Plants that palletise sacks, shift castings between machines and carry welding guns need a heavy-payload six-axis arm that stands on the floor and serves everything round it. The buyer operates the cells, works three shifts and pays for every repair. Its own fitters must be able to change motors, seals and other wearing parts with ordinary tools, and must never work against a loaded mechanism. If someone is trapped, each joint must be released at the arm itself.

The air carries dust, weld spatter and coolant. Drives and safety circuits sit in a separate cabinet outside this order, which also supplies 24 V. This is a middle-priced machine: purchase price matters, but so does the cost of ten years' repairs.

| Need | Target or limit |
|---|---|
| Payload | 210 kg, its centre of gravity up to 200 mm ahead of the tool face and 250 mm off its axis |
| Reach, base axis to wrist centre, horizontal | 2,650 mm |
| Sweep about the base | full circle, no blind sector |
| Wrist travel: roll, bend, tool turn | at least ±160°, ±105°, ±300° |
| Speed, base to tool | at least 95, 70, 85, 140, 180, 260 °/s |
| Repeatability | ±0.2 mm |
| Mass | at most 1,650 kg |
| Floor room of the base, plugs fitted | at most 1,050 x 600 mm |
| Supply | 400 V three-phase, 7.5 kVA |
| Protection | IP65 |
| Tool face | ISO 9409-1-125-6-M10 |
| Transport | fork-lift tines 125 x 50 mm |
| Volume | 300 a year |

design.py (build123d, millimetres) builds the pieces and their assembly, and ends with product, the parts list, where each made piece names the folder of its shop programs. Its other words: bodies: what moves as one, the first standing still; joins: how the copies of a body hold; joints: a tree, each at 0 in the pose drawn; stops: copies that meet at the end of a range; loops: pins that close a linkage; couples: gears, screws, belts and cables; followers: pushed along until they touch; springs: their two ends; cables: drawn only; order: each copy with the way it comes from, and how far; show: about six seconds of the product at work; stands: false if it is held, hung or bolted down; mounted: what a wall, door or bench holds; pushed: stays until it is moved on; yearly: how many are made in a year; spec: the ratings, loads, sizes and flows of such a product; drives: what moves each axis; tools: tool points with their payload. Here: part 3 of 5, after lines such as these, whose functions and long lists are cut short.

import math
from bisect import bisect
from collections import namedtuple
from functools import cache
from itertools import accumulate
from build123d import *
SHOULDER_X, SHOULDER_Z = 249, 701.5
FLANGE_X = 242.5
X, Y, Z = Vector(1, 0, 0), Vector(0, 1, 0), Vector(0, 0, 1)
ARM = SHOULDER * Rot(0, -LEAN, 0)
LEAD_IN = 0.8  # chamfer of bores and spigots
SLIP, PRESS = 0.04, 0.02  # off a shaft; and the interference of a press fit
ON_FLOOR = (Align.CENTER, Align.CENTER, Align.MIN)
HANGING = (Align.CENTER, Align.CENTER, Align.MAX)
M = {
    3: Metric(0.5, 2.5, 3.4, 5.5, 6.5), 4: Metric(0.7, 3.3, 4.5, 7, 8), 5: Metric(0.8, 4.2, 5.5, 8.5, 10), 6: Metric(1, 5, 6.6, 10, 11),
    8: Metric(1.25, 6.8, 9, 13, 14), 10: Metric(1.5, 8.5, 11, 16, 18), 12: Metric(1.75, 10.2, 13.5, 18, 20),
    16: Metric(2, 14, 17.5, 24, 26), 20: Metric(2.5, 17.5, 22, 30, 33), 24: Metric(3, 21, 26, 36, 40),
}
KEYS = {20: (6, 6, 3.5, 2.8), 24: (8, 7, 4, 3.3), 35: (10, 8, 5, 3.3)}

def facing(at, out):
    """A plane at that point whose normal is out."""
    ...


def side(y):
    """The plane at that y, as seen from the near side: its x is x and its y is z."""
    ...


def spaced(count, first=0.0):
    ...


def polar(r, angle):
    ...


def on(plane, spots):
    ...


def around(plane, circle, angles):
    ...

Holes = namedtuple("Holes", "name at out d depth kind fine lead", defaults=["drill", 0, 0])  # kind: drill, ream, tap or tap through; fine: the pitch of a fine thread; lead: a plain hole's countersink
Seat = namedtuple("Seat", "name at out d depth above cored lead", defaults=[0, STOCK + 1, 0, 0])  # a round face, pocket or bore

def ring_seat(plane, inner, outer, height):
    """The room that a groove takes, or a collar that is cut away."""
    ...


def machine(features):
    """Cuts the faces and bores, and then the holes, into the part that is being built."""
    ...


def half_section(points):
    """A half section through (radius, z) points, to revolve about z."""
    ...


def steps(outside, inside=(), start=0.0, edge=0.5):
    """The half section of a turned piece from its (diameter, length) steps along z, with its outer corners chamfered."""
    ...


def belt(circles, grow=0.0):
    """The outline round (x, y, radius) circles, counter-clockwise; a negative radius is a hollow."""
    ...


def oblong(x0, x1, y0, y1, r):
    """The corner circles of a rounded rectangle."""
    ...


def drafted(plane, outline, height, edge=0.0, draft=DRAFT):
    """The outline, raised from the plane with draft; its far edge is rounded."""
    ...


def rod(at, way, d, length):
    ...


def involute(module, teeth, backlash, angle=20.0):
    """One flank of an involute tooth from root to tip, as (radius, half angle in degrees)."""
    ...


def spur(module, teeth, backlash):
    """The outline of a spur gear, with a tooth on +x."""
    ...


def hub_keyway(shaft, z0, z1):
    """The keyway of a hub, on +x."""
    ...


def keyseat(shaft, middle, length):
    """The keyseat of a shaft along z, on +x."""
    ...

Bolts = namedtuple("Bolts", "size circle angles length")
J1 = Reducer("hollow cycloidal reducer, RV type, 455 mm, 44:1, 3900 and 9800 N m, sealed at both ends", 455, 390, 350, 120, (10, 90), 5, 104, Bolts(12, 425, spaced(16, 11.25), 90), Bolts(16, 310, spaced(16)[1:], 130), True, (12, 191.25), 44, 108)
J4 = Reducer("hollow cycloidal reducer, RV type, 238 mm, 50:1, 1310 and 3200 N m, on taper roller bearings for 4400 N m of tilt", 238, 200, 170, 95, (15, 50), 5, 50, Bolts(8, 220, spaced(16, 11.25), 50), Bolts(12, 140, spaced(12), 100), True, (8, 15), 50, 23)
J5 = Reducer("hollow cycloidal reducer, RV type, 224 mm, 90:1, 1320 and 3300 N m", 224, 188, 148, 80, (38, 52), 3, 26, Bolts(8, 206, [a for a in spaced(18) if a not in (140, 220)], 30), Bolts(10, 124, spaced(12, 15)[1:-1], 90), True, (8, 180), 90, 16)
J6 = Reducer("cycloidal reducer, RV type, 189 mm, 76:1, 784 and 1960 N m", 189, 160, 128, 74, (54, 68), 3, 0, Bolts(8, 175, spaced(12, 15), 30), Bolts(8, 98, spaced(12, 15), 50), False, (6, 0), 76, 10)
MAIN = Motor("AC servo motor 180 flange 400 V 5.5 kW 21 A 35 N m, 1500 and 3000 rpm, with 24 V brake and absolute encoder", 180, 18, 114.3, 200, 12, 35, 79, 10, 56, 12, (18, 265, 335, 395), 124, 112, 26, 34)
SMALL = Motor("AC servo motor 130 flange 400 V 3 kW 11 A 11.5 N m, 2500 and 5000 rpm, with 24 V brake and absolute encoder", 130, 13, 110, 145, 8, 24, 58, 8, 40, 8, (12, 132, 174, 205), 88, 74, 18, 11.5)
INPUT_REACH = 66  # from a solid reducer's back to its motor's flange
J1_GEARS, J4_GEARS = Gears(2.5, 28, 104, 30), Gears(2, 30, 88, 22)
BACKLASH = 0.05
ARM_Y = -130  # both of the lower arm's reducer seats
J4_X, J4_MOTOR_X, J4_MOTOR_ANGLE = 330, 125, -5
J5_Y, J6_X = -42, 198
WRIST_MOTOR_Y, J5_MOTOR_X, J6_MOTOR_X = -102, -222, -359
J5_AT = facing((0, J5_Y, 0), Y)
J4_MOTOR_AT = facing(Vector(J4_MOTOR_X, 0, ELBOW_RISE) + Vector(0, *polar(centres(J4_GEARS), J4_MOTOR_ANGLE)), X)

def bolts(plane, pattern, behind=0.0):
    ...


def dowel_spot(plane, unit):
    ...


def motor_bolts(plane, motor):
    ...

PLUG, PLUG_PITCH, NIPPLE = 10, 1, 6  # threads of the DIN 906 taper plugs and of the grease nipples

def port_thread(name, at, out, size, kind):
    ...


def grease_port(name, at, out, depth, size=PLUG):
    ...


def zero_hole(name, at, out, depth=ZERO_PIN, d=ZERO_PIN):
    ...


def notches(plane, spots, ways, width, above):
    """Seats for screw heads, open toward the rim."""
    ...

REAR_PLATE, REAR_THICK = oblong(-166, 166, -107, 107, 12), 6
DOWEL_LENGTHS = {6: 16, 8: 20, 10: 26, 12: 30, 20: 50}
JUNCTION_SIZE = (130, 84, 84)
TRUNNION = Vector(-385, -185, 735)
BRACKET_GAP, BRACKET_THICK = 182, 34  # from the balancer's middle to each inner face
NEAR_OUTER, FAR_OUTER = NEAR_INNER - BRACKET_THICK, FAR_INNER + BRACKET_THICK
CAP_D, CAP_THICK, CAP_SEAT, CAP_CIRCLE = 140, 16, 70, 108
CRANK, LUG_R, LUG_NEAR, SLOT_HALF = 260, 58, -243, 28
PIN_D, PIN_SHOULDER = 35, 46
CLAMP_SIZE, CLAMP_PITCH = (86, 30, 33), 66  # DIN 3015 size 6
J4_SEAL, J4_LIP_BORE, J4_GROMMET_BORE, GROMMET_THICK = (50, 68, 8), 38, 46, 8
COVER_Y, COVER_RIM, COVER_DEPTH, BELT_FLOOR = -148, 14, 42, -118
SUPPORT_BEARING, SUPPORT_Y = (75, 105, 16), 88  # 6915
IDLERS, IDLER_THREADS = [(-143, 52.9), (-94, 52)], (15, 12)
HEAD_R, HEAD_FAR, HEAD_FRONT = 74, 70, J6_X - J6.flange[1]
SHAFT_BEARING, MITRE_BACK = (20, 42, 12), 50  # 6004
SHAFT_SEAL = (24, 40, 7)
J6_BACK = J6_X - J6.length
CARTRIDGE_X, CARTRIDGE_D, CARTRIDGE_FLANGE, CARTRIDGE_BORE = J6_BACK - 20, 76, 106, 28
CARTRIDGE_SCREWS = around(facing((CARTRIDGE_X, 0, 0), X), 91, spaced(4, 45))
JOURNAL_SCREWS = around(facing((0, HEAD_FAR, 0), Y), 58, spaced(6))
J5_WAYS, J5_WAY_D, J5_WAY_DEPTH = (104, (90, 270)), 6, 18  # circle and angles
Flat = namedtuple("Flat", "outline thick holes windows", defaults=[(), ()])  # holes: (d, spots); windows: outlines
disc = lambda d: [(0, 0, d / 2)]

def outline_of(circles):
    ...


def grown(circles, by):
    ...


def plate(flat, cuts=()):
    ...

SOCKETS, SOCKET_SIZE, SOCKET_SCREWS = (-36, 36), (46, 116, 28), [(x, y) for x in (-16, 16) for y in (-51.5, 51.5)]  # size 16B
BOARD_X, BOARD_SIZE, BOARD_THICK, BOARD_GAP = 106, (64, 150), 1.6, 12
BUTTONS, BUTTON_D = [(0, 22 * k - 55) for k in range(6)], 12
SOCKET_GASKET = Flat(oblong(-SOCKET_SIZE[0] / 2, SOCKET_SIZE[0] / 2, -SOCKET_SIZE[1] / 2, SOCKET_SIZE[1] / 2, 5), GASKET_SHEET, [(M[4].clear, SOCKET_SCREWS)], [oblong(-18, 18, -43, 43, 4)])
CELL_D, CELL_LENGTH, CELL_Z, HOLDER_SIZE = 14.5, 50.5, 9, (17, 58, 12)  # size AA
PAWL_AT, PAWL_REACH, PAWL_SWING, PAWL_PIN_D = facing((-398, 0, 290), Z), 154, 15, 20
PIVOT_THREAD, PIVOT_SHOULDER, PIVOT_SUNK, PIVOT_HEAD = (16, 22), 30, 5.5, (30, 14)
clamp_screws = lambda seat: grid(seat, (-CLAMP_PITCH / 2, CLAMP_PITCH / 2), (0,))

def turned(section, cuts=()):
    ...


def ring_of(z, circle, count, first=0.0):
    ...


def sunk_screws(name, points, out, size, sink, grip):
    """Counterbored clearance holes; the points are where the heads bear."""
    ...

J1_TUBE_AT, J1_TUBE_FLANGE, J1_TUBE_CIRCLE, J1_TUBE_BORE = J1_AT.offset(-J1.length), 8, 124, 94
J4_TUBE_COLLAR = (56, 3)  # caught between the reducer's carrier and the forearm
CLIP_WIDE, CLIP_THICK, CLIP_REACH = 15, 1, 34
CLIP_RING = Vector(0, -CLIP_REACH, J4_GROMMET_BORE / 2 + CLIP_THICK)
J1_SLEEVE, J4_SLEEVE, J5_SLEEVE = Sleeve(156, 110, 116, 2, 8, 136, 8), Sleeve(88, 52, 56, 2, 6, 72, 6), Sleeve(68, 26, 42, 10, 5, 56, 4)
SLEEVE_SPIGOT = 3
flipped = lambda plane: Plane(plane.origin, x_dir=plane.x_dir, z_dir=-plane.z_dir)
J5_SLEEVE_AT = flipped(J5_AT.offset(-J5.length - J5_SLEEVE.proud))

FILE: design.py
J4_ROTOR_AT = Plane(J4_MOTOR_AT.origin, x_dir=(0, *polar(1, J4_MOTOR_ANGLE + 180 / J4_GEARS.pinion)), z_dir=X)
J1_WHEEL_HUB, J4_WHEEL_HUB, J1_WHEEL_GRIP, J4_WHEEL_GRIP = 33, 49, 53, 58
tip = lambda module, teeth: module * (teeth + 2)
wheel_blank = lambda g, sleeve, hub: steps([(sleeve.d, hub), (tip(g.module, g.wheel), g.width)], [(sleeve.spigot, hub + g.width)], edge=0.3)
wheel_screws = lambda sleeve, grip: ring_of(grip, sleeve.circle, sleeve.count)
pinion_end = lambda motor: motor.shaft_length + 2
pinion_blank = lambda g, motor, hub: steps([(hub, pinion_end(motor) - motor.collar - g.width - 2), (tip(g.module, g.pinion), g.width + 2)], [(motor.shaft, pinion_end(motor) - motor.collar)], motor.collar, 0.3)
J1_WHEEL, J4_WHEEL = wheel_blank(J1_GEARS, J1_SLEEVE, J1_WHEEL_HUB), wheel_blank(J4_GEARS, J4_SLEEVE, J4_WHEEL_HUB)
J1_WHEEL_CUTS = sunk_screws("screw", wheel_screws(J1_SLEEVE, J1_WHEEL_GRIP), Z, J1_SLEEVE.screw, J1_WHEEL_HUB + J1_GEARS.width - J1_WHEEL_GRIP, J1_WHEEL_GRIP)
J4_WHEEL_CUTS = sunk_screws("screw", wheel_screws(J4_SLEEVE, J4_WHEEL_GRIP), Z, J4_SLEEVE.screw, J4_WHEEL_HUB + J4_GEARS.width - J4_WHEEL_GRIP, J4_WHEEL_GRIP)
J1_PINION, J4_PINION = pinion_blank(J1_GEARS, MAIN, 56), pinion_blank(J4_GEARS, SMALL, 46)


def gear(blank, module, teeth, width, cuts=(), shaft=0):
    """A blank with teeth on its top end, and its screw holes or its keyway."""
    top, web = max(z for _, z in blank), module * (teeth - 3) / 2
    with BuildPart() as part:
        revolve(half_section([(min(r, web), z) for r, z in blank]), Axis.Z)
        if shaft:
            hub_keyway(shaft, 0, top)
        machine(cuts)
        rim = Face(spur(module, teeth, BACKLASH), [Wire.make_circle(web - 1)])
        extrude(Plane.XY.offset(top - width) * rim, amount=width, dir=Z)
    return part.part


def make_j1_centre_gear():
    return gear(J1_WHEEL, J1_GEARS.module, J1_GEARS.wheel, J1_GEARS.width, J1_WHEEL_CUTS)


def make_j1_pinion():
    return gear(J1_PINION, J1_GEARS.module, J1_GEARS.pinion, J1_GEARS.width + 2, shaft=MAIN.shaft)


def make_j4_centre_gear():
    return gear(J4_WHEEL, J4_GEARS.module, J4_GEARS.wheel, J4_GEARS.width, J4_WHEEL_CUTS)


def make_j4_pinion():
    return gear(J4_PINION, J4_GEARS.module, J4_GEARS.pinion, J4_GEARS.width + 2, shaft=SMALL.shaft)


# ---------------------------------------------------------------- Balancer: z runs from the trunnion toward the rod's eye, and x is up
EYE_CENTRE = (ARM * Pos(-CRANK, TRUNNION.Y, 0)).position
BALANCER_WAY = (EYE_CENTRE - TRUNNION).normalized()
BALANCER = Plane(TRUNNION, x_dir=BALANCER_WAY.cross(Y), z_dir=BALANCER_WAY)
EYE_Z = (EYE_CENTRE - TRUNNION).length
BARREL_D, BARREL_WALL, BARREL_Z = 300, 14, (-185, 296)
BARREL_BORE = BARREL_D - 2 * BARREL_WALL + 0.4  # honed after the bosses and the eye are welded on; nothing breaks into it
BOSS_D, BOSS_Z, BOSS_END = 92, 143, BRACKET_GAP - 2
TRUNNION_BEARING, TRUNNION_BALL, EYE_BEARING = (40, 62, 22), 28, (35, 72, 28)  # GE 40 ES-2RS and the width of its ball; BS2-2207-2RS
TRUNNION_MIDDLE = BOSS_END - 1 - TRUNNION_BEARING[2] / 2
EYEBOLT_AT = Vector(BARREL_D / 2 - 1, 0, 66)
LID_CIRCLE, LID_THICK, LID_SPIGOT, LID_SEAT, LID_BORE, LID_SKIN = BARREL_D - BARREL_WALL, 27, 6, 10, 256, 15
FRONT_LID_Z, FRONT_LID_THICK, FRONT_LID_HUB = 272, 20, (92, 12)
# Four nested springs, shot peened and preset, with ground ends: 62 N/mm together, 9 to 24 kN, and 6 kN m with the arm right forward.
SPRINGS = [(21, 261, 5.5, "right"), (17, 209, 7.25, "left"), (14, 165, 9.25, "right"), (11, 127, 12.25, "left")]  # wire, outside, active coils, hand
SPRING_PRELOAD = 150  # with the arm upright
# Ribs on the piston and the front lid keep them apart: the outer spring sits round them, and each of the others in a groove.
SPRING_RIBS = (SPRINGS[0][1] - 2 * SPRINGS[0][0] - 1, 10)  # diameter, height
SPRING_GROOVES = [(outer - 2 * wire - 1, outer + 2) for wire, outer, *_ in SPRINGS[1:]]
PISTON_THICK, PISTON_LENGTH, ROD_SOCKET, GUIDE_RING = 21, 50, 10, (15, 1.5)
ROD_D, ROD_LENGTH, EYE_NECK, EYE_R, EYE_THICK = 45, 435, 75, 50, 40
BUSH_D, BUSH_Z, BUSH_FLANGE, BUSH_PRESS, BUSH_LAND = 55, 128, (76, 8), 0.09, 89
WIPER, BUSH_CHANNEL = (ROD_D, BUSH_D, 7), (70, 6)  # a nipple in the lid feeds this ring round the bush
PISTON_Z = EYE_Z - EYE_NECK - ROD_LENGTH - PISTON_LENGTH + ROD_SOCKET
SHORTEST_EYE_Z = math.hypot(TRUNNION.X - SHOULDER_X, TRUNNION.Z - SHOULDER_Z) - CRANK
# The piston would reach the bush only when the forward damper is already squeezed flat.
ROD_TRAVEL = (BARREL_Z[0] + LID_SPIGOT - PISTON_Z, BUSH_Z - PISTON_Z - PISTON_LENGTH)
SPRING_SEATS = (PISTON_Z + PISTON_THICK, FRONT_LID_Z)

BARREL_CUTS = [
    *[Seat("boss seat", [way * BOSS_Z], way, BOSS_D + 0.4, 0, BARREL_D / 2 - BOSS_Z + 1) for way in (Y, -Y)],
    Seat("eyebolt face", [EYEBOLT_AT], X, 32, 0, 3),
    Holes("lid screws", ring_of(BARREL_Z[0], LID_CIRCLE, 8, 22.5), -Z, 6, 14, "tap"),
]
BOSS = steps([(BOSS_D, BOSS_END - BOSS_Z)], [(0, BOSS_END - BOSS_Z - TRUNNION_BEARING[2] - 5), (56, 4), (TRUNNION_BEARING[1] - PRESS, TRUNNION_BEARING[2] + 1)], BOSS_Z, LEAD_IN)
LID_HUB_Z, LID_FACE_Z = FRONT_LID_Z - SPRING_RIBS[1] - FRONT_LID_HUB[1], FRONT_LID_Z + FRONT_LID_THICK
FRONT_LID = steps([FRONT_LID_HUB, SPRING_RIBS, (BARREL_BORE - 0.4, FRONT_LID_THICK)], [BUSH_CHANNEL, (BUSH_D, LID_FACE_Z - LID_HUB_Z - BUSH_CHANNEL[1])], LID_HUB_Z, LEAD_IN)
FRONT_LID_CUTS = grease_port("bush", [Vector(0, 33, LID_FACE_Z)], Z, LID_FACE_Z - LID_HUB_Z - BUSH_CHANNEL[1] + 1, NIPPLE)
BUSH_END = LID_FACE_Z - WIPER[2]
BUSH = steps([(BUSH_D + 4, LID_HUB_Z - BUSH_FLANGE[1] - BUSH_Z), BUSH_FLANGE, (BUSH_D + BUSH_PRESS, BUSH_END - LID_HUB_Z)], [(ROD_D + 2, BUSH_END - BUSH_Z - BUSH_LAND), (ROD_D + 0.2, BUSH_LAND)], BUSH_Z, LEAD_IN)
BUSH_CUTS = [Holes("grease holes", [Z * (LID_HUB_Z + 4) + out * (BUSH_D + BUSH_PRESS) / 2], out, 3, 7) for out in (X, -X)]
PISTON = steps([(BARREL_BORE - 1.4, PISTON_THICK), SPRING_RIBS, (70, PISTON_LENGTH - PISTON_THICK - SPRING_RIBS[1])], [(M[20].sink, 21), (M[20].clear, PISTON_LENGTH - 21 - ROD_SOCKET), (ROD_D + 0.1, ROD_SOCKET)], edge=LEAD_IN)
PISTON_GROOVE = (GUIDE_RING[0] + 0.2, BARREL_BORE - 0.4 - 2 * GUIDE_RING[1], 2.9)  # wide, diameter, from the back
PISTON_CUTS = [Holes("air holes", ring_of(0, 86, 6), -Z, 12, PISTON_THICK + SPRING_RIBS[1] + 2)]
ROD_CUTS = [Holes("piston screw", [Vector()], -Z, 20, 36, "tap"), Holes("eye stud", [Vector(0, 0, ROD_LENGTH)], Z, 24, 42, "tap")]
# The eye lies on z = 0 with its neck toward -x.
EYE_OUTLINE = [(0, 0, EYE_R), (-58, 48, -20), (4 - EYE_NECK, 23, 4), (4 - EYE_NECK, -23, 4), (-58, -48, -20)]
EYE_SEAT = (EYE_THICK - EYE_BEARING[2]) / 2
EYE_NIPPLE = facing((*polar(EYE_R, 115), EYE_THICK / 2), Vector(polar(1, 115)))  # over the groove of the bearing's outer ring
EYE_CUTS = [
    Seat("bearing shoulder", [Vector(0, 0, EYE_THICK)], Z, EYE_BEARING[1] - 8, EYE_THICK + 0.5, 0.5),
    Seat("bearing bore", [Vector(0, 0, EYE_THICK)], Z, EYE_BEARING[1] - PRESS, EYE_THICK - EYE_SEAT, 0.5, EYE_BEARING[1] - 8, LEAD_IN),
    Holes("stud", [Vector(-EYE_NECK, 0, EYE_THICK / 2)], -X, 24, 54, "tap through"),
    Holes("nipple", [EYE_NIPPLE.origin], EYE_NIPPLE.z_dir, NIPPLE, EYE_R - EYE_BEARING[1] / 2 + 2, "tap through"),
]
PIN_NECK = TRUNNION.Y - EYE_BEARING[2] / 2 - LUG_NEAR
PIN_SPAN = ARM_Y - 3 - LUG_NEAR
ROD_PIN = steps([(58, 8), (PIN_SHOULDER - SLIP, PIN_NECK), (PIN_D - 0.01, PIN_SPAN - PIN_NECK - 2)], start=-8, edge=LEAD_IN)
ROD_PIN_CUTS = [Holes("end screw", [Vector(0, 0, PIN_SPAN - 2)], Z, 16, 30, "tap")]
PIN_SLEEVE_LENGTH = PIN_SPAN - PIN_NECK - EYE_BEARING[2]
PIN_SLEEVE = steps([(PIN_SHOULDER - SLIP, PIN_SLEEVE_LENGTH)], [(PIN_D + SLIP, PIN_SLEEVE_LENGTH)], PIN_SPAN - PIN_SLEEVE_LENGTH)
# A trunnion cap's flange stands on z = 0, and its pin hangs under it.
CAP_REACH = BRACKET_GAP + BRACKET_THICK - TRUNNION_MIDDLE - TRUNNION_BALL / 2
TRUNNION_PIN_D = TRUNNION_BEARING[0] - 0.02  # hardened and ground; it slides into the bearing's ball
TRUNNION_CAP = steps([(TRUNNION_PIN_D, TRUNNION_BALL), (45, 1), (CAP_SEAT - SLIP, CAP_REACH - 1), (CAP_D, CAP_THICK)], start=-CAP_REACH - TRUNNION_BALL, edge=1.5)
CAP_GRIP, CAP_WAY_Z = CAP_THICK - 8, -CAP_REACH - TRUNNION_BALL / 2
# A nipple, sunk in the cap's middle, feeds the groove inside the bearing's ball
TRUNNION_CAP_CUTS = [
    *sunk_screws("screw", ring_of(CAP_GRIP, CAP_CIRCLE, 6), Z, 10, CAP_THICK - CAP_GRIP, CAP_GRIP),
    Seat("nipple recess", [Z * CAP_GRIP], Z, M[10].sink, 0, CAP_THICK - CAP_GRIP),
    *grease_port("bearing", [Z * CAP_GRIP], Z, CAP_GRIP - CAP_WAY_Z + 3, NIPPLE),
    Holes("cross way", [Vector(TRUNNION_BEARING[0] / 2, 0, CAP_WAY_Z)], X, 4, TRUNNION_BEARING[0] / 2),
]
CAP_ATS = [facing((TRUNNION.X, y, TRUNNION.Z), way) for y, way in ((NEAR_OUTER, -Y), (FAR_OUTER, Y))]
# The rear lid's seat is z = 0, and its spigot hangs under it.
REAR_LID_AT, LID_PARTING = flipped(BALANCER.offset(BARREL_Z[0])), Plane.XY.offset(-LID_SPIGOT - 3)
# Two M10 x 1 x 80 screws in the lid jack the piston forward, so that the rod pin goes in and comes out unloaded. Plugs then shut their threads
JACKS = ring_of(LID_THICK, 140, 2)
REAR_LID_CUTS = [
    Seat("spigot face", [Vector(0, 0, -LID_SPIGOT)], -Z, BARREL_D + 10, cored=230),
    *notches(Plane.XY.offset(LID_SEAT), [polar(LID_CIRCLE / 2, a) for a in spaced(8, 22.5)], [Vector(*polar(1, a)) for a in spaced(8, 22.5)], 14, LID_THICK - LID_SEAT + 1),
    Holes("screw holes", ring_of(LID_SEAT, LID_CIRCLE, 8, 22.5), Z, M[6].clear, LID_SEAT + 2),
    Holes("jacking threads", JACKS, Z, PLUG, LID_SKIN + 4, "tap through", PLUG_PITCH),
]


def make_balancer_barrel():
    with BuildPart() as barrel:
        revolve(half_section(steps([(BARREL_D, BARREL_Z[1] - BARREL_Z[0])], [(BARREL_BORE, BARREL_Z[1] - BARREL_Z[0])], BARREL_Z[0], 0)), Axis.Z)
        machine(BARREL_CUTS)
    return barrel.part


def make_trunnion_boss():
    return turned(BOSS)

def spring_grooves(floor):
    return [ring_seat(floor, inner, outer, SPRING_RIBS[1] + 1) for inner, outer in SPRING_GROOVES]


def make_front_lid():
    with BuildPart() as lid:
        revolve(half_section(FRONT_LID), Axis.Z)
        add(spring_grooves(flipped(Plane.XY.offset(FRONT_LID_Z))), mode=Mode.SUBTRACT)
        machine(FRONT_LID_CUTS)
    return lid.part


def lid_outside():
    return drafted(LID_PARTING, outline_of(disc(BARREL_D - 0.4)), LID_THICK + LID_SPIGOT + 3, 19)


def lid_room():
    return drafted(LID_PARTING, outline_of(disc(LID_BORE)), LID_THICK + LID_SPIGOT + 3 - LID_SKIN, 14, 3)


def make_rear_lid():
    with BuildPart() as lid:
        add(lid_outside())
        add(lid_room(), mode=Mode.SUBTRACT)
        revolve(half_section(steps([(BARREL_D + 10, 20)], [(BARREL_BORE - 0.4, 20)], -20, 0)), Axis.Z, mode=Mode.SUBTRACT)
        machine(REAR_LID_CUTS)
    return lid.part


def make_rod_bush():
    return turned(BUSH, BUSH_CUTS)


def make_piston():
    wide, d, back = PISTON_GROOVE
    with BuildPart() as piston:
        revolve(half_section(PISTON), Axis.Z)
        revolve(half_section(steps([(BARREL_D, wide)], [(d, wide)], back, 0)), Axis.Z, mode=Mode.SUBTRACT)
        add(spring_grooves(Plane.XY.offset(PISTON_THICK)), mode=Mode.SUBTRACT)
        machine(PISTON_CUTS)
    return piston.part


def make_piston_rod():
    return turned(steps([(ROD_D, ROD_LENGTH)], edge=0), ROD_CUTS)


def make_rod_eye():
    return plate(Flat(EYE_OUTLINE, EYE_THICK), EYE_CUTS)


def make_rod_pin():
    return turned(ROD_PIN, ROD_PIN_CUTS)


def make_pin_sleeve():
    return turned(PIN_SLEEVE)


def make_trunnion_cap():
    return turned(TRUNNION_CAP, TRUNNION_CAP_CUTS)


def spring(k):
    (wire, outer, *_), (z0, z1) = SPRINGS[k], SPRING_SEATS
    return turned(steps([(outer, z1 - z0)], [(outer - 2 * wire, z1 - z0)], edge=0))


def make_outer_spring():
    return spring(0)


def make_middle_spring():
    return spring(1)


def make_inner_spring():
    return spring(2)


def make_core_spring():
    return spring(3)


# ---------------------------------------------------------------- Wrist drives
# HTD 8M pulleys. Each has one flange, and those of a pair are on opposite sides. teeth: from and to along z.
# A belt is drawn from the pulleys' tips outward; its teeth, which stand 3.4 further in, are left out
Pulley = namedtuple("Pulley", "count teeth section")
BELT_PITCH, BELT_WIDE, BELT_BACK = 8, 20, 2.2
GROOVE_R, GROOVE_DEPTH, GROOVE_FLARE, TIP_R = 2.65, 3.6, 7, 1  # ISO 13050 H8M
MOTOR_TEETH, J5_TEETH, J6_TEETH = 24, 38, 30
J5_BELT_Y, J6_BELT_Y = -134, -160
pulley_d = lambda count: round(count * BELT_PITCH / math.pi - 1.37, 2)
blank_d = lambda count: math.ceil(pulley_d(count) + 1.2)  # the mill cuts the tips as well


def pulley_outline(count):
    """Round-bottomed grooves, whose flanks open outward into rounded tips."""
    root, crest = pulley_d(count) / 2 - GROOVE_DEPTH + GROOVE_R, pulley_d(count) / 2 - TIP_R
    half = GROOVE_FLARE + math.degrees(math.asin((GROOVE_R + TIP_R - root * math.sin(math.radians(GROOVE_FLARE))) / crest))
    return [circle for a in spaced(count) for circle in ((*polar(crest, a - half), TIP_R), (*polar(root, a), -GROOVE_R), (*polar(crest, a + half), TIP_R))]


HUB_END = pinion_end(SMALL)
J5_MOTOR_PULLEY = Pulley(MOTOR_TEETH, (31, 54), steps([(44, 20), (68, 3), (blank_d(MOTOR_TEETH), 23), (30, HUB_END - 54)], [(SMALL.shaft, HUB_END - SMALL.collar)], SMALL.collar))
J6_MOTOR_PULLEY = Pulley(MOTOR_TEETH, (57, 80), steps([(44, 46), (68, 3), (blank_d(MOTOR_TEETH), 23)], [(SMALL.shaft, HUB_END - SMALL.collar), (32, 80 - HUB_END)], SMALL.collar))
J5_PULLEY_LENGTH, J5_PULLEY_GRIP, SHIM = 25.5, 18, (20, 26, 2)
# The head's bearing alone locates the cross shaft. The one in the J5 pulley floats in an H7 seat, where two O-rings in its outer ring keep it from creeping.
BEARING_FLOAT = 1
FLOATING_SEAT = (SHAFT_BEARING[1], SHAFT_BEARING[2] + BEARING_FLOAT)
J5_PULLEY = Pulley(J5_TEETH, (0, 23), steps([(blank_d(J5_TEETH), 23), (104, J5_PULLEY_LENGTH - 23)], [(J5_SLEEVE.spigot, SLEEVE_SPIGOT + 1), (36, J5_PULLEY_LENGTH - SLEEVE_SPIGOT - 1 - FLOATING_SEAT[1]), FLOATING_SEAT]))
J5_PULLEY_CUTS = sunk_screws("screw", wheel_screws(J5_SLEEVE, J5_PULLEY_GRIP), Z, J5_SLEEVE.screw, J5_PULLEY_LENGTH - J5_PULLEY_GRIP, J5_PULLEY_GRIP)
J6_PULLEY_AT, J6_PULLEY_HUB = J5_SLEEVE_AT.offset(J5_PULLEY_LENGTH + SHIM[2]), 17
J6_PULLEY = Pulley(J6_TEETH, (0, 22), steps([(blank_d(J6_TEETH), 22), (84, 3)], [(SHAFT_BEARING[0], J6_PULLEY_HUB), (32, 25 - J6_PULLEY_HUB)]))
# A cover shuts the back of the J5 reducer against the dry belt case, with an O-ring under its rim and a lip seal on the input sleeve.
# A second lip seal runs between that sleeve and the cross shaft.
SLEEVE_SEAL, BORE_SEAL, SEAL_COVER_RING = (J5_SLEEVE.d, 80, 7), (SHAFT_SEAL[0], 35, 7), 160
SEAL_COVER_SPIGOT, SEAL_COVER_STEP, SEAL_COVER_BOLTS = 156, 4, Bolts(5, 176, spaced(6), 12)  # on the back of the reducer's case
SEAL_COVER_AT, SEAL_COVER_RIM, SEAL_COVER_ROOM = flipped(J5_AT.offset(SEAL_COVER_STEP - J5.length)), 5, SEAL_COVER_STEP + 1.5
SEAL_COVER_HIGH = SEAL_COVER_ROOM + SLEEVE_SEAL[2]
SEAL_COVER = steps([(J5.body - 2, SEAL_COVER_RIM), (SEAL_COVER_SPIGOT + 8, SEAL_COVER_HIGH - SEAL_COVER_RIM)], [(SEAL_COVER_SPIGOT, SEAL_COVER_ROOM), SLEEVE_SEAL[1:]])
SEAL_COVER_CUTS = [Holes("screw holes", bolts(Plane.XY, SEAL_COVER_BOLTS, -SEAL_COVER_RIM), Z, M[SEAL_COVER_BOLTS.size].clear, SEAL_COVER_RIM + 2)]
# Each roller stands in the middle of its eccentric's throw, and its belt then has its stock length.
ROLLER_D, ROLLER_WIDE, ROLLER_HUB, ROLLER_THROW, ROLLER_GRIP = 60, 22, 35, 6, 18
ROLLER_SEATS = [facing(p, -Y) for p in on(side(BELT_FLOOR + 2), IDLERS)]
SPACER_LENGTHS = [BELT_FLOOR + 2 - y - 2 for y in (J5_BELT_Y, J6_BELT_Y)]
SPACERS = [steps([(20, n)], [(M[8].clear, n)]) for n in SPACER_LENGTHS]

# The cross shaft runs along y and the J6 shaft along x; each has a mitre gear, two shims and a bearing on its end.
MITRE_MODULE, MITRE_TEETH, MITRE_FACE, MITRE_FRONT = 2.5, 25, 14, 24
CROSS_AT, J6_SHAFT_AT = facing((0, 0, 0), Y), Plane((0, 0, 0), x_dir=-Y, z_dir=X)
BEARING_AT = MITRE_BACK + 2 * SHIM[2]
BEARING_END = BEARING_AT + SHAFT_BEARING[2]
CROSS_NEAR, CROSS_SHOULDER = J6_PULLEY_AT.offset(J6_PULLEY_HUB - 1).origin.Y, J5_SLEEVE_AT.offset(J5_PULLEY_LENGTH - SHAFT_BEARING[2]).origin.Y
JOURNAL_D = SHAFT_BEARING[0] + 0.01
CROSS_SHAFT = steps([(JOURNAL_D, CROSS_SHOULDER - CROSS_NEAR), (SHAFT_SEAL[0], MITRE_FRONT - CROSS_SHOULDER), (JOURNAL_D, BEARING_END - 1 - MITRE_FRONT)], start=CROSS_NEAR)
SEAL_TRACK = (J5_SLEEVE_AT.offset(SLEEVE_SPIGOT + 4).origin.Y, J5_Y + SHAFT_SEAL[2] + 5)  # from and to along the cross shaft: hardened for its two lip seals
MITRE_KEY, PULLEY_KEY, INPUT_KEY = (37, 20), (CROSS_NEAR + 8, 14), (J6_BACK + 21, 28)  # middle, length
CROSS_SHAFT_CUTS = [
    keyseat(20, *MITRE_KEY), keyseat(20, *PULLEY_KEY),
    Holes("pulley screw", [Vector(0, 0, CROSS_NEAR)], -Z, 8, 16, "tap"), Holes("bearing screw", [Vector(0, 0, BEARING_END - 1)], Z, 8, 16, "tap"),
]
FRONT_BEARING_AT, J6_SHAFT_END = J6_BACK - 18, J6_BACK + 39
J6_SHAFT = steps([(JOURNAL_D, BEARING_END - MITRE_FRONT - 1), (25, FRONT_BEARING_AT - BEARING_END), (JOURNAL_D, J6_SHAFT_END - FRONT_BEARING_AT)], start=MITRE_FRONT + 1)
J6_SHAFT_CUTS = [keyseat(20, *MITRE_KEY), keyseat(20, *INPUT_KEY), Holes("gear screw", [Vector(0, 0, MITRE_FRONT + 1)], -Z, 8, 16, "tap")]
CARTRIDGE_THICK, CARTRIDGE_LIP, CARTRIDGE_END = 8, FRONT_BEARING_AT + SHAFT_BEARING[2], J6_BACK - 2
CARTRIDGE = steps(
    [(58, CARTRIDGE_X - 26 - BEARING_AT), (CARTRIDGE_D - SLIP, 26), (CARTRIDGE_FLANGE, CARTRIDGE_THICK), (58, CARTRIDGE_END - CARTRIDGE_X - CARTRIDGE_THICK)],
    [(SHAFT_BEARING[1] - PRESS, CARTRIDGE_LIP - BEARING_AT), (36, CARTRIDGE_END - CARTRIDGE_LIP)], BEARING_AT, LEAD_IN)
CARTRIDGE_CUTS = [Holes("screw holes", [J6_SHAFT_AT.to_local_coords(p + X * CARTRIDGE_THICK) for p in CARTRIDGE_SCREWS], Z, M[6].clear, CARTRIDGE_THICK + 0.5)]
BEARING_SPACER = steps([(SHAFT_BEARING[1] - 0.2, FRONT_BEARING_AT - BEARING_END)], [(36, FRONT_BEARING_AT - BEARING_END)], BEARING_END)
JOURNAL_END, JOURNAL_SEAT = SUPPORT_Y + SUPPORT_BEARING[2], 90
HEAD_JOURNAL = steps([(SHAFT_BEARING[1] - PRESS - SLIP, HEAD_FAR - BEARING_END), (83, SUPPORT_Y - HEAD_FAR), (SUPPORT_BEARING[0] + PRESS, SUPPORT_BEARING[2])], [(35, 13), (0, JOURNAL_END - BEARING_END - 13)], BEARING_END, LEAD_IN)
HEAD_JOURNAL_CUTS = sunk_screws("screw", [CROSS_AT.to_local_coords(p + Y * (JOURNAL_SEAT - HEAD_FAR)) for p in JOURNAL_SCREWS], Z, 6, JOURNAL_END - JOURNAL_SEAT, JOURNAL_SEAT - HEAD_FAR)

# Tool flange to ISO 9409-1-125-6-M10; it stands on the J6 reducer's output face.
FLANGE_D, FLANGE_THICK, FLANGE_RECESS, FLANGE_CIRCLE, FLANGE_GRIP = 160, FLANGE_X - J6_X, (80, 6), 125, 36
FLANGE_POCKET = (76, 28)  # lightens it from behind
TOOL_FLANGE = steps([(FLANGE_D - SLIP, J6.pilot + FLANGE_THICK)], [(J6.carrier, J6.pilot), FLANGE_POCKET, (0, FLANGE_THICK - FLANGE_POCKET[1] - FLANGE_RECESS[1]), FLANGE_RECESS], -J6.pilot, 1)
TOOL_FLANGE_CUTS = [
    *sunk_screws("screw", bolts(Plane.XY, J6.carrier_bolts, -FLANGE_GRIP), Z, J6.carrier_bolts.size, FLANGE_THICK - FLANGE_GRIP, FLANGE_GRIP),
    Holes("tool screws", ring_of(FLANGE_THICK, FLANGE_CIRCLE, 6, 30), Z, 10, 20, "tap"),
    Holes("tool pin", ring_of(FLANGE_THICK, FLANGE_CIRCLE, 1), Z, 10, 12, "ream"),
    Holes("dowel", dowel_spot(Plane.XY, J6), -Z, J6.dowel[0], 1.5 * J6.dowel[0], "ream"),
    zero_hole("J6", (0, FLANGE_D / 2, FLANGE_THICK / 2), Y, 6),
]


def pulley(wheel, shaft=0, cuts=()):
    with BuildPart() as part:
        revolve(half_section(wheel.section), Axis.Z)
        with BuildSketch(Plane.XY.offset(wheel.teeth[0])) as grooves:
            Circle(blank_d(wheel.count) / 2 + 1)
            add(belt(pulley_outline(wheel.count)), mode=Mode.SUBTRACT)
        extrude(grooves.sketch, amount=wheel.teeth[1] - wheel.teeth[0], dir=Z, mode=Mode.SUBTRACT)
        if shaft:
            hub_keyway(shaft, 0, wheel.teeth[1] + 10)
        machine(cuts)
    return part.part


def make_j5_motor_pulley():
    return pulley(J5_MOTOR_PULLEY, SMALL.shaft)


def make_j6_motor_pulley():
    return pulley(J6_MOTOR_PULLEY, SMALL.shaft)


def make_j5_pulley():
    return pulley(J5_PULLEY, cuts=J5_PULLEY_CUTS)


def make_j6_pulley():
    return pulley(J6_PULLEY, SHAFT_BEARING[0])


def make_j5_seal_cover():
    return turned(SEAL_COVER, SEAL_COVER_CUTS)


def make_short_roller_spacer():
    return turned(SPACERS[0])


def make_long_roller_spacer():
    return turned(SPACERS[1])


def make_cross_shaft():
    return turned(CROSS_SHAFT, CROSS_SHAFT_CUTS)


def make_j6_shaft():
    return turned(J6_SHAFT, J6_SHAFT_CUTS)


def make_bearing_cartridge():
    return turned(CARTRIDGE, CARTRIDGE_CUTS)


def make_bearing_spacer():
    return turned(BEARING_SPACER)


def make_head_journal():
    return turned(HEAD_JOURNAL, HEAD_JOURNAL_CUTS)


def make_tool_flange():
    return turned(TOOL_FLANGE, TOOL_FLANGE_CUTS)


# ---------------------------------------------------------------- Bought: small standard parts
@cache
def ring(bore, outside, length, start=0.0):
    return turned(steps([(outside, length)], [(bore, length)], start, 0))


@cache
def screw(standard, size, length):
    head, high = (M[size].head, size) if standard == "ISO4762" else (1.75 * size + (0.75 if size == 5 else 0.45 if size == 3 else 0), 0.55 * size)
    crown = [(head / 2, 0.9 * high), (head / 2 - 0.1 * high, high)] if standard == "ISO4762" else [(head / 2, 0.15 * high), (0.42 * head, 0.6 * high), (0.26 * head, high)]
    with BuildPart() as part:
        revolve(half_section([(0, -length), (0.42 * size, -length), (size / 2, 0.08 * size - length), (size / 2, 0), (head / 2, 0), *crown, (0, high)]), Axis.Z)
        with BuildSketch(Plane.XY.offset(high)) as socket:
            RegularPolygon((0.41 if standard == "ISO4762" else 0.31) * size, 6, major_radius=False)
        extrude(socket.sketch, amount=-0.55 * high, mode=Mode.SUBTRACT)
    return part.part


@cache
def dowel(d):
    return turned(steps([(d, DOWEL_LENGTHS[d])], edge=0.1 * d))


DIAMOND_PLAY, DIAMOND_LAND = 0.06, 0.2  # off a diamond pin's head; and the width of its two lands, in diameters


@cache
def diamond_pin(d, shank):
    """Its round shank is pressed in. Its head is relieved along x."""
    head, land = DOWEL_LENGTHS[d] - shank, DIAMOND_LAND * d / 2
    with BuildPart() as pin:
        revolve(half_section(steps([(d + PRESS, shank), (d - DIAMOND_PLAY, head)], edge=0.1 * d)), Axis.Z)
        with BuildSketch(Plane.XY.offset(shank)) as relief:
            Circle(d)
            Polygon((0.35 * d, 0), (land, d / 2), (-land, d / 2), (-0.35 * d, 0), (-land, -d / 2), (land, -d / 2), align=None, mode=Mode.SUBTRACT)
        extrude(relief.sketch, amount=head, dir=Z, mode=Mode.SUBTRACT)
    return pin.part


@cache
def o_ring(bore, cord):
    with BuildPart() as part:
        Torus((bore + cord) / 2, cord / 2)
    return part.part


@cache
def key(shaft, length):
    """DIN 6885 A, lying in the keyseat of a shaft along z."""
    width, height, depth, _ = KEYS[shaft]
    with BuildPart() as part:
        with BuildSketch(Plane((shaft / 2 - depth, 0, 0), x_dir=Z, z_dir=X)):
            SlotOverall(length - 0.2, width)
        extrude(amount=height)
    return part.part


def race(size, outer, split=None):
    bore, outside, width = size
    split = split or bore + 0.32 * (outside - bore)
    return ring(split, outside, width) if outer else ring(bore, split, width)


def grease_plug():
    """DIN 906. It wedges in its hole on a thread that tapers 1:16, which is drawn plain"""
    with BuildPart() as part:
        revolve(half_section(steps([(PLUG, 8)], start=-8)), Axis.Z)
        with BuildSketch():
            RegularPolygon(2.5, 6, major_radius=False)
        extrude(amount=-5, mode=Mode.SUBTRACT)
    return part.part


def grease_nipple():
    """DIN 71412 A."""
    with BuildPart() as part:
        revolve(half_section([(0, -5.5), (NIPPLE / 2, -5.5), (NIPPLE / 2, 3), (2.2, 4.5), (2.2, 6), (3.25, 7), (3.25, 8.5), (2, 10), (0, 10)]), Axis.Z)
        with BuildSketch():
            RegularPolygon(3.5, 6, major_radius=False)
        extrude(amount=3)
    return part.part


def shoulder_screw():
    with BuildPart() as part:
        revolve(half_section(steps([PIVOT_THREAD, (PAWL_PIN_D - SLIP, PIVOT_SHOULDER), PIVOT_HEAD], start=-PIVOT_THREAD[1])), Axis.Z)
        with BuildSketch(Plane.XY.offset(PIVOT_SHOULDER + PIVOT_HEAD[1])):
            RegularPolygon(5, 6, major_radius=False)
        extrude(amount=-8, mode=Mode.SUBTRACT)
    return part.part


def eyebolt():
    """It has no shank, but is welded on by its collar."""
    with BuildPart() as part:
        revolve(half_section([(0, 0), (15, 0), (14, 8), (7, 11), (0, 11)]), Axis.Z)
        with Locations((0, 0, 28)):
            Torus(21, 6, rotation=(0, 90, 0))
    return part.part


def cable_clip():
    """A P-clip: its tab on z = 0, its loop about x."""
    with BuildPart() as clip:
        add(plate(Flat(oblong(-CLIP_WIDE / 2, CLIP_WIDE / 2, -CLIP_REACH - 2, 8, 1), 2 * CLIP_THICK, [(M[6].clear, [(0, 0)])])))
        with Locations(CLIP_RING):
            Cylinder(J4_GROMMET_BORE / 2 + CLIP_THICK - 0.1, CLIP_WIDE - 0.2, rotation=(0, 90, 0))
            Cylinder(J4_GROMMET_BORE / 2, CLIP_WIDE, rotation=(0, 90, 0), mode=Mode.SUBTRACT)
    return clip.part


CONDUIT_D, CLAMP_BORE = 49, 48.3


def clamp_half():
    """Half of a DIN 3015 clamp: its back on z = 0, the conduit along y."""
    length, width, height = CLAMP_SIZE
    with BuildPart() as half:
        Box(length, width, height, align=ON_FLOOR)
        fillet(half.edges().filter_by(Axis.Z), 11)
        with Locations((0, 0, height)):
            Cylinder(CLAMP_BORE / 2, width, rotation=(90, 0, 0), mode=Mode.SUBTRACT)
        machine(sunk_screws("screw", clamp_screws(Plane.XY.offset(7)), -Z, 6, 7, height))
    return half.part


# ---------------------------------------------------------------- Bought: reducers
RUN = 0.1  # between a unit's moving parts
END_CAP = (40, 7)  # shuts the bore of a solid reducer's carrier
LIP = 1.2  # by which a seal's lip is smaller than its shaft
FLANGE_RING = J1.bore + 4  # the O-ring under the flange of the J1 cable tube


def case_start(unit):
    return unit.pilot + min(unit.pilot, 5 if unit.d > 300 else 3 if unit.d > 200 else 1)


def bearing_rooms(unit):
    """The two main bearings: half their depth, their width, and where each starts."""
    half, wide = (5, 16) if unit.d > 200 else (3.5, 10)
    first = case_start(unit) + wide if unit.through else 2 * unit.carrier_bolts.size + 10
    return half, wide, (-first - wide, 6 + (unit.carrier_bolts.size if unit.through else 0) - unit.length)


def case_grip(unit):
    return unit.flange[1] - unit.flange[0] + (-13 if unit is J1 else 0)


def carrier_grip(unit):
    return unit.length - unit.carrier_bolts.size - 1


def case_seats(plane, unit):
    """Where the heads of the case's bolts bear, and the way they come from."""
    return bolts(plane, unit.case_bolts, unit.flange[1] - case_grip(unit)), plane.z_dir


def pilot_ring_z(unit):
    return -unit.flange[1] - min(12, (unit.length - unit.flange[1]) / 2)


def seal_starts(unit):
    """The lip seal behind the output face; J1, which stands over the dry base, has a second at its lower end."""
    return [-case_start(unit) - 7] + [1 - unit.length] * (unit is J1)


def face_groove(bore, z):
    """For an O-ring of that bore, under the face at z."""
    return ring(bore - 0.4, bore + 5.2, 1.55, z - 1.55)


# J1 drains through a plug just over its lower bearing, and a nipple under J4 feeds its bearings.
J1_DRAIN, J4_NIPPLE = facing((J1.d / 2, 0, -76), X), facing((0, -J4.d / 2, -25), -Y)


def case_threads(unit):
    ports = {"drain": (J1, J1_DRAIN, PLUG), "nipple": (J4, J4_NIPPLE, NIPPLE)}
    cover = Holes("seal cover screws", bolts(Plane.XY, SEAL_COVER_BOLTS, unit.length - SEAL_COVER_STEP), -Z, SEAL_COVER_BOLTS.size, 9, "tap through")
    return [port_thread(name, [at.origin], at.z_dir, size, "tap through") for name, (owner, at, size) in ports.items() if owner is unit] + [cover] * (unit is J5)


def reducer_case(unit, sleeve=None):
    """With a sleeve, it has a back plate that carries this, with holes to reach the carrier's bolts."""
    start, (f0, f1), (half, wide, rooms) = case_start(unit), unit.flange, bearing_rooms(unit)
    step = SEAL_COVER_STEP * (unit is J5)
    outside = [(SEAL_COVER_SPIGOT - SLIP, step), (unit.body - SLIP, unit.length - f1 - step), (unit.d, f1 - f0), (unit.body - SLIP, f0 - start)]
    seats, out = case_seats(Plane.XY, unit)
    with BuildPart() as case:
        revolve(half_section(steps([row for row in outside if row[1]], [(unit.carrier + 2, unit.length - start)], -unit.length, LEAD_IN)), Axis.Z)
        add([ring(unit.carrier, unit.carrier + 2 * half, wide, z) for z in rooms], mode=Mode.SUBTRACT)
        add([ring(unit.carrier, unit.carrier + 2 * half, 6, z) for z in seal_starts(unit)], mode=Mode.SUBTRACT)
        add(ring(unit.body - 3.2, unit.body + 1, 2.8, pilot_ring_z(unit) - 1.4), mode=Mode.SUBTRACT)
        size = unit.case_bolts.size
        machine(sunk_screws("bolt", seats, out, size, 14, case_grip(unit) - 1.5)[unit is not J1:] + case_threads(unit))
        if unit is J1:
            add(rod(J1_DRAIN.origin, -X, PLUG - PLUG_PITCH, (unit.d - unit.carrier) / 2), mode=Mode.SUBTRACT)
        if unit is J4:
            add(rod(J4_NIPPLE.offset(-NIPPLE - 1).origin, Vector(0, 1, -1).normalized(), 3, 42), mode=Mode.SUBTRACT)
        if unit is J5:
            add(face_groove(SEAL_COVER_RING, 1.55 + step - unit.length), mode=Mode.SUBTRACT)
        if sleeve:
            reach = [(M[unit.carrier_bolts.size].sink, [polar(unit.carrier_bolts.circle / 2, a) for a in unit.carrier_bolts.angles]), (sleeve.d + RUN, [(0, 0)])]
            add(plate(Flat(disc(unit.body - 2), 1.5, reach)).moved(Pos(0, 0, -unit.length - 1.5 - RUN)))
            add(ring(unit.carrier + 2, unit.body - 2, RUN, -unit.length - RUN))
    return case.part


def carrier_threads(unit, sleeve):
    size = unit.carrier_bolts.size
    tapped = [] if unit.through else [Holes("bolts", bolts(Plane.XY, unit.carrier_bolts), Z, size, 2 * size, "tap through")]
    return tapped + ([Holes("tube screws", ring_of(-unit.length, J1_TUBE_CIRCLE, 4), -Z, 6, 14, "tap through")] if unit is J1 else [])


def face_ring(unit):
    """On J1 it lies inside the bolts, whose holes run down into the base."""
    return unit.carrier_bolts.circle - 29 if unit is J1 else unit.carrier - 10


def reducer_carrier(unit, sleeve=None):
    half, wide, rooms = bearing_rooms(unit)
    if sleeve:
        inside = [(unit.bore + (2 if unit is J5 else 0), unit.length - 50), (sleeve.d + RUN, 50)][::1 if unit is J1 else -1]
    elif unit is J6:
        inside = [(32 + RUN, 46), (0, unit.length - 46)]
    else:
        inside = [(58 + RUN, 26), (40 + RUN, unit.length - 26)]
    size, d = unit.carrier_bolts.size, unit.dowel[0]
    with BuildPart() as carrier:
        revolve(half_section(steps([(unit.carrier - SLIP, unit.length)], inside, -unit.length, LEAD_IN)), Axis.Z)
        add([ring(unit.carrier - 2 * half, unit.carrier + 1, wide + RUN, z - RUN / 2) for z in rooms], mode=Mode.SUBTRACT)
        if sleeve:
            add(ring(sleeve.d, sleeve.d + 6 + RUN, 10 + 2 * RUN, (-30 if unit is J1 else 20 - unit.length) - RUN), mode=Mode.SUBTRACT)
            add(face_groove(face_ring(unit), 0), mode=Mode.SUBTRACT)
        if unit is J1:
            add(face_groove(FLANGE_RING, 1.55 - unit.length), mode=Mode.SUBTRACT)
        if unit is J5:
            add([rod(p, -Z, J5_WAY_D, unit.length) for p in around(Plane.XY, *J5_WAYS)], mode=Mode.SUBTRACT)
        if unit is J4:
            add(rod((0, 0, 0), -Z, J4_TUBE_COLLAR[0] + 0.4, J4_TUBE_COLLAR[1]), mode=Mode.SUBTRACT)
        through = sunk_screws("bolt", bolts(Plane.XY, unit.carrier_bolts, carrier_grip(unit)), -Z, size, size + 2, unit.length) if unit.through else []
        machine([*through, *carrier_threads(unit, sleeve), Seat("dowel", dowel_spot(Plane.XY, unit), Z, d, 1.5 * d)])
    return carrier.part


def reducer_bearing(unit):
    half, wide, _ = bearing_rooms(unit)
    return ring(unit.carrier - 2 * half + RUN, unit.carrier + 2 * half, wide)


def reducer_seal(unit):
    return ring(unit.carrier - LIP, unit.carrier + 2 * bearing_rooms(unit)[0], 6)


def sleeve_threads(sleeve):
    return [Holes("wheel screws", wheel_screws(sleeve, 0), Z, sleeve.screw, 2.6 * sleeve.screw, "tap through")]


def input_sleeve(sleeve):
    outside = [(sleeve.d, 20 - RUN), (sleeve.d + 6, 10), (sleeve.d, 20 + sleeve.proud), (sleeve.spigot - SLIP, SLEEVE_SPIGOT)]
    seal = [BORE_SEAL[1:]] * (sleeve is J5_SLEEVE)
    bore = [(sleeve.bore, sum(n for _, n in outside) - sum(n for _, n in seal)), *seal]
    return turned(steps(outside, bore, RUN - 50 - sleeve.proud), sleeve_threads(sleeve))


def draw_screw_seat(unit):
    return unit.length + INPUT_REACH - 40


def input_gear(unit):
    """The input gear of a solid reducer, on its motor's shaft."""
    start, socket, end = MAIN.collar + 1, MAIN.shaft_length, unit.length + INPUT_REACH - 25
    with BuildPart() as part:
        revolve(half_section(steps([(58, INPUT_REACH + 26 - RUN - start), (40, end - INPUT_REACH - 26 + RUN)], [(MAIN.shaft, socket - start), (M[12].clear, draw_screw_seat(unit) - socket), (M[12].sink, 15)], start)), Axis.Z)
        hub_keyway(MAIN.shaft, 0, socket)
    return part.part


def j6_input():
    with BuildPart() as part:
        add(ring(JOURNAL_D + SLIP, 32, 46 - RUN, J6_BACK))
        hub_keyway(SHAFT_BEARING[0], J6_BACK, J6_BACK + 46)
    return part.part


# ---------------------------------------------------------------- Bought: servo motors
def motor_sizes(motor):
    """The stator's bore, the bearings, and where each of them starts."""
    bearing = (motor.shaft + 5, 2 * motor.shaft + 10, motor.shaft / 2 + 2)
    return 0.56 * motor.square, bearing, (-4 - bearing[2], 4 - motor.lengths[1])


def plug_spots(motor):
    """The outlets of the power, brake and encoder plugs; all look along x."""
    _, stator, brake, cap = motor.lengths
    y = (motor.brake + motor.plug) / 2 + 1
    return [Vector(motor.plug, y, -stator - motor.plug), Vector(motor.plug, -y, -stator - motor.plug), Vector(motor.cap / 2 + 14, 0, -(brake + cap) / 2)]


def motor_stator(motor):
    flange, length = motor.lengths[:2]
    bore, bearing, starts = motor_sizes(motor)
    with BuildPart() as stator:
        with BuildSketch() as outline:
            RectangleRounded(motor.square, motor.square, motor.corner)
        extrude(outline.sketch, amount=-flange)
        with BuildSketch() as waist:
            RectangleRounded(motor.square - 2, motor.square - 2, motor.corner)
            for a in spaced(4, 45):
                with Locations(polar(motor.circle / 2 + 15, a)):
                    SlotCenterToCenter(30, M[motor.bolt].head + 9, rotation=a, mode=Mode.SUBTRACT)
        extrude(waist.sketch, amount=-length)
        add(turned(steps([(motor.pilot - SLIP, 4)])))
        outlet = plug_spots(motor)[0]
        with Locations((0, outlet.Y, -length)):
            Box(2 * motor.plug, motor.plug, 1.6 * motor.plug, align=HANGING)
        room = [(bearing[0] + 2, 4), (bearing[1], bearing[2]), (bore, length - 8 - 2 * bearing[2]), (bearing[1], bearing[2]), (bearing[0] + 2, 8)]
        revolve(half_section(steps(room, start=-length, edge=0)), Axis.Z, mode=Mode.SUBTRACT)
        add(ring(motor.pilot + 3.4, motor.pilot + 9, 1.55, -1.55), mode=Mode.SUBTRACT)
        machine([Holes("bolts", motor_bolts(Plane.XY, motor), Z, M[motor.bolt].clear, flange + 1)])
    return stator.part


def rotor_thread(motor):
    return [Holes("end screw", [Vector(0, 0, motor.shaft_length)], Z, motor.end_screw, 2.4 * motor.end_screw, "tap through")]


def motor_key_z(motor):
    return (motor.collar + motor.shaft_length) / 2


def motor_rotor(motor):
    bore, bearing, (front, rear) = motor_sizes(motor)
    tail, core = -motor.lengths[3] + 12, front - rear - bearing[2]
    rows = [(12, rear - 40 - tail), (bearing[0] - RUN, 40 + bearing[2] + RUN), (bearing[0] + 8, 14), (bore - 1.5, core - 28 - 2 * RUN), (bearing[0] + 8, 14), (bearing[0] - RUN, motor.collar - front + RUN), (motor.shaft - 0.02, motor.shaft_length - motor.collar)]
    return turned(steps(rows, start=tail), [keyseat(motor.shaft, motor_key_z(motor), motor.key), *rotor_thread(motor)])

def motor_brake(motor):
    _, stator, end, _ = motor.lengths
    with BuildPart() as brake:
        revolve(half_section(steps([(motor.brake, end - stator)], [(14, end - stator - 38), (motor.shaft + 6, 38)], -end, 1)), Axis.Z)
        outlet = plug_spots(motor)[1]
        with Locations((0, outlet.Y + 2, outlet.Z)):
            Box(2 * motor.plug, motor.plug + 2, motor.plug)
    return brake.part


def motor_encoder(motor):
    _, _, brake, end = motor.lengths
    with BuildPart() as cap:
        revolve(half_section(steps([(motor.cap, end - brake)], [(0, 10), (13, end - brake - 10)], -end, 3)), Axis.Z)
        add(rod(plug_spots(motor)[2], -X, 0.8 * motor.plug, 20))
    return cap.part


# ---------------------------------------------------------------- Bought: wrist gears, belts and rollers
def mitre_gear():
    """Its apex at the origin, its hub toward +z."""
    # The pair's curved teeth, one left-hand and one right-hand, are drawn straight
    pitch, lean = MITRE_MODULE * MITRE_TEETH / 2, math.sqrt(0.5)
    cone = pitch / lean
    toe = 1 - MITRE_FACE / cone
    flank = [polar(r, half) for r, half in involute(MITRE_MODULE, MITRE_TEETH / lean, 0.4)]
    flank = [(flank[0][0] - 1, flank[0][1]), *flank]
    heel = [Vector(pitch + (r - cone) * lean, way * t, pitch - (r - cone) * lean) for way in (1, -1) for r, t in flank[::way]]
    tooth = Solid.make_loft([Wire.make_polygon([p * k for p in heel]) for k in (toe + 0.01, 0.99)], ruled=True)
    root = (pitch - 1.3 * MITRE_MODULE * lean, pitch + 1.3 * MITRE_MODULE * lean)
    bore = (JOURNAL_D + 0.01) / 2
    with BuildPart() as part:
        revolve(half_section([(bore, MITRE_FRONT), (root[0] * toe - 1.5, MITRE_FRONT), (root[0] * toe, root[1] * toe), root, (root[0] - 3, root[1] + 3), (16, root[1] + 3), (16, MITRE_BACK), (bore, MITRE_BACK)]), Axis.Z)
        with PolarLocations(0, MITRE_TEETH):
            add(tooth)
        hub_keyway(SHAFT_BEARING[0], 0, MITRE_BACK)
    return part.part


def belt_path(k):
    motor, wheel = ((J5_MOTOR_X, J6_MOTOR_X)[k], 0, pulley_d(MOTOR_TEETH) / 2), (0, 0, pulley_d((J5_TEETH, J6_TEETH)[k]) / 2)
    roller = (IDLERS[k][0] + ROLLER_THROW, IDLERS[k][1], -ROLLER_D / 2 - BELT_BACK)
    return [motor, wheel, roller]


def belt_name(k):
    return f"toothed belt HTD {BELT_PITCH * round(belt(belt_path(k), 0.69).outer_wire().length / BELT_PITCH)}-8M-{BELT_WIDE}"


def toothed_belt(k):
    return plate(Flat(grown(belt_path(k), BELT_BACK), BELT_WIDE, (), [belt_path(k)]))


def roller_hub():
    with BuildPart() as hub:
        with Locations((ROLLER_THROW, 0)):
            add(turned(steps([(ROLLER_HUB + 4, 1), (ROLLER_HUB, ROLLER_WIDE), (ROLLER_HUB + 4, 1)], edge=0)))
        revolve(half_section(steps([(8.02, ROLLER_GRIP), (16, ROLLER_WIDE)], edge=0)), Axis.Z, mode=Mode.SUBTRACT)
    return hub.part


def roller_rim():
    return turned(steps([(ROLLER_D, ROLLER_WIDE - RUN)], [(ROLLER_HUB + RUN, ROLLER_WIDE - RUN)], 1 + RUN / 2))


# ---------------------------------------------------------------- Bought: connectors and boxes
SOCKET_FLANGE, HOOD_LENGTH, GLAND_LENGTH = 4, 76, 52


def connector_socket():
    deep = SOCKET_SIZE[2]
    with BuildPart() as socket:
        add(plate(Flat(SOCKET_GASKET.outline, SOCKET_FLANGE, SOCKET_GASKET.holes)))
        extrude(belt(oblong(-21, 21, -46, 46, 6)), amount=deep, dir=Z)
        extrude(belt(oblong(-17, 17, -42, 42, 4)), amount=22, dir=-Z)
        extrude(Plane.XY.offset(deep - 14) * belt(oblong(-17, 17, -40, 40, 3)), amount=14, dir=Z, mode=Mode.SUBTRACT)
    return socket.part


def connector_hood():
    deep = SOCKET_SIZE[2]
    with BuildPart() as hood:
        extrude(Plane.XY.offset(deep - 13) * belt(oblong(-17, 17, -40, 40, 3)), amount=13, dir=Z)
        add(Solid.make_loft([(Plane.XY.offset(deep + z) * belt(oblong(-22, 22, -half, half, 8))).outer_wire() for z, half in ((0, 50), (0.55 * HOOD_LENGTH, 48), (HOOD_LENGTH, 34))], ruled=True))
        add(turned(steps([(42, 12), (38, GLAND_LENGTH - 24), (30, 12)], start=deep + HOOD_LENGTH, edge=4)))
    return hood.part


def release_button():
    """It stands on the board's underside, seals in the plate, and ends flush with it, so that no knock frees a brake."""
    body = BUTTON_D - 0.1
    return turned(steps([(BUTTON_D + 3, BOARD_GAP), (body, 1.5), (BUTTON_D - 2.4, 2), (body, 1.5), (9, REAR_THICK - 5)], edge=0.2))


STANDOFF_THREAD = [Holes("screw", [Vector(0, 0, REAR_THICK + BOARD_GAP)], Z, 3, 9, "tap through")]


def standoff():
    return turned(steps([(4.2, REAR_THICK + BOARD_GAP)], edge=0), STANDOFF_THREAD)


def battery_holder():
    with BuildPart() as holder:
        Box(*HOLDER_SIZE, align=ON_FLOOR)
        with Locations((0, 0, CELL_Z)):
            Cylinder(CELL_D / 2, CELL_LENGTH, rotation=(90, 0, 0), mode=Mode.SUBTRACT)
    return holder.part


def encoder_cell():
    return turned(steps([(CELL_D, CELL_LENGTH - 1), (5, 1)], start=-CELL_LENGTH / 2))


def earth_tag():
    with BuildPart() as tag:
        add(plate(Flat([(0, 0, 6), (0, 12, 4)], 1, [(M[6].clear, [(0, 0)])])))
        add(rod((0, 9, 3.3), Y, 6.4, 9))
    return tag.part


def hole_cap():
    return turned(steps([(9.4, 8), (13, 1.5)], start=-8))


# Sockets of the distribution box, from the middle of its base: the harness on top, the J1 and J2 motors in two rows on the far side, the conduit in front.
SOCKET_PROUD = 10
BOX_TOP_SOCKETS = [((-40, 0), 32), ((4, 0), 24), ((42, 0), 18)]
BOX_SIDE_SOCKETS = [((x, z), d) for z in (66, 24) for x, d in ((40, 23), (0, 16), (-38, 16))]
BOX_CONDUIT = Vector(JUNCTION_SIZE[0] / 2 + SOCKET_PROUD, 0, 44)
BOX_GRIP = JUNCTION_SIZE[2] - 6
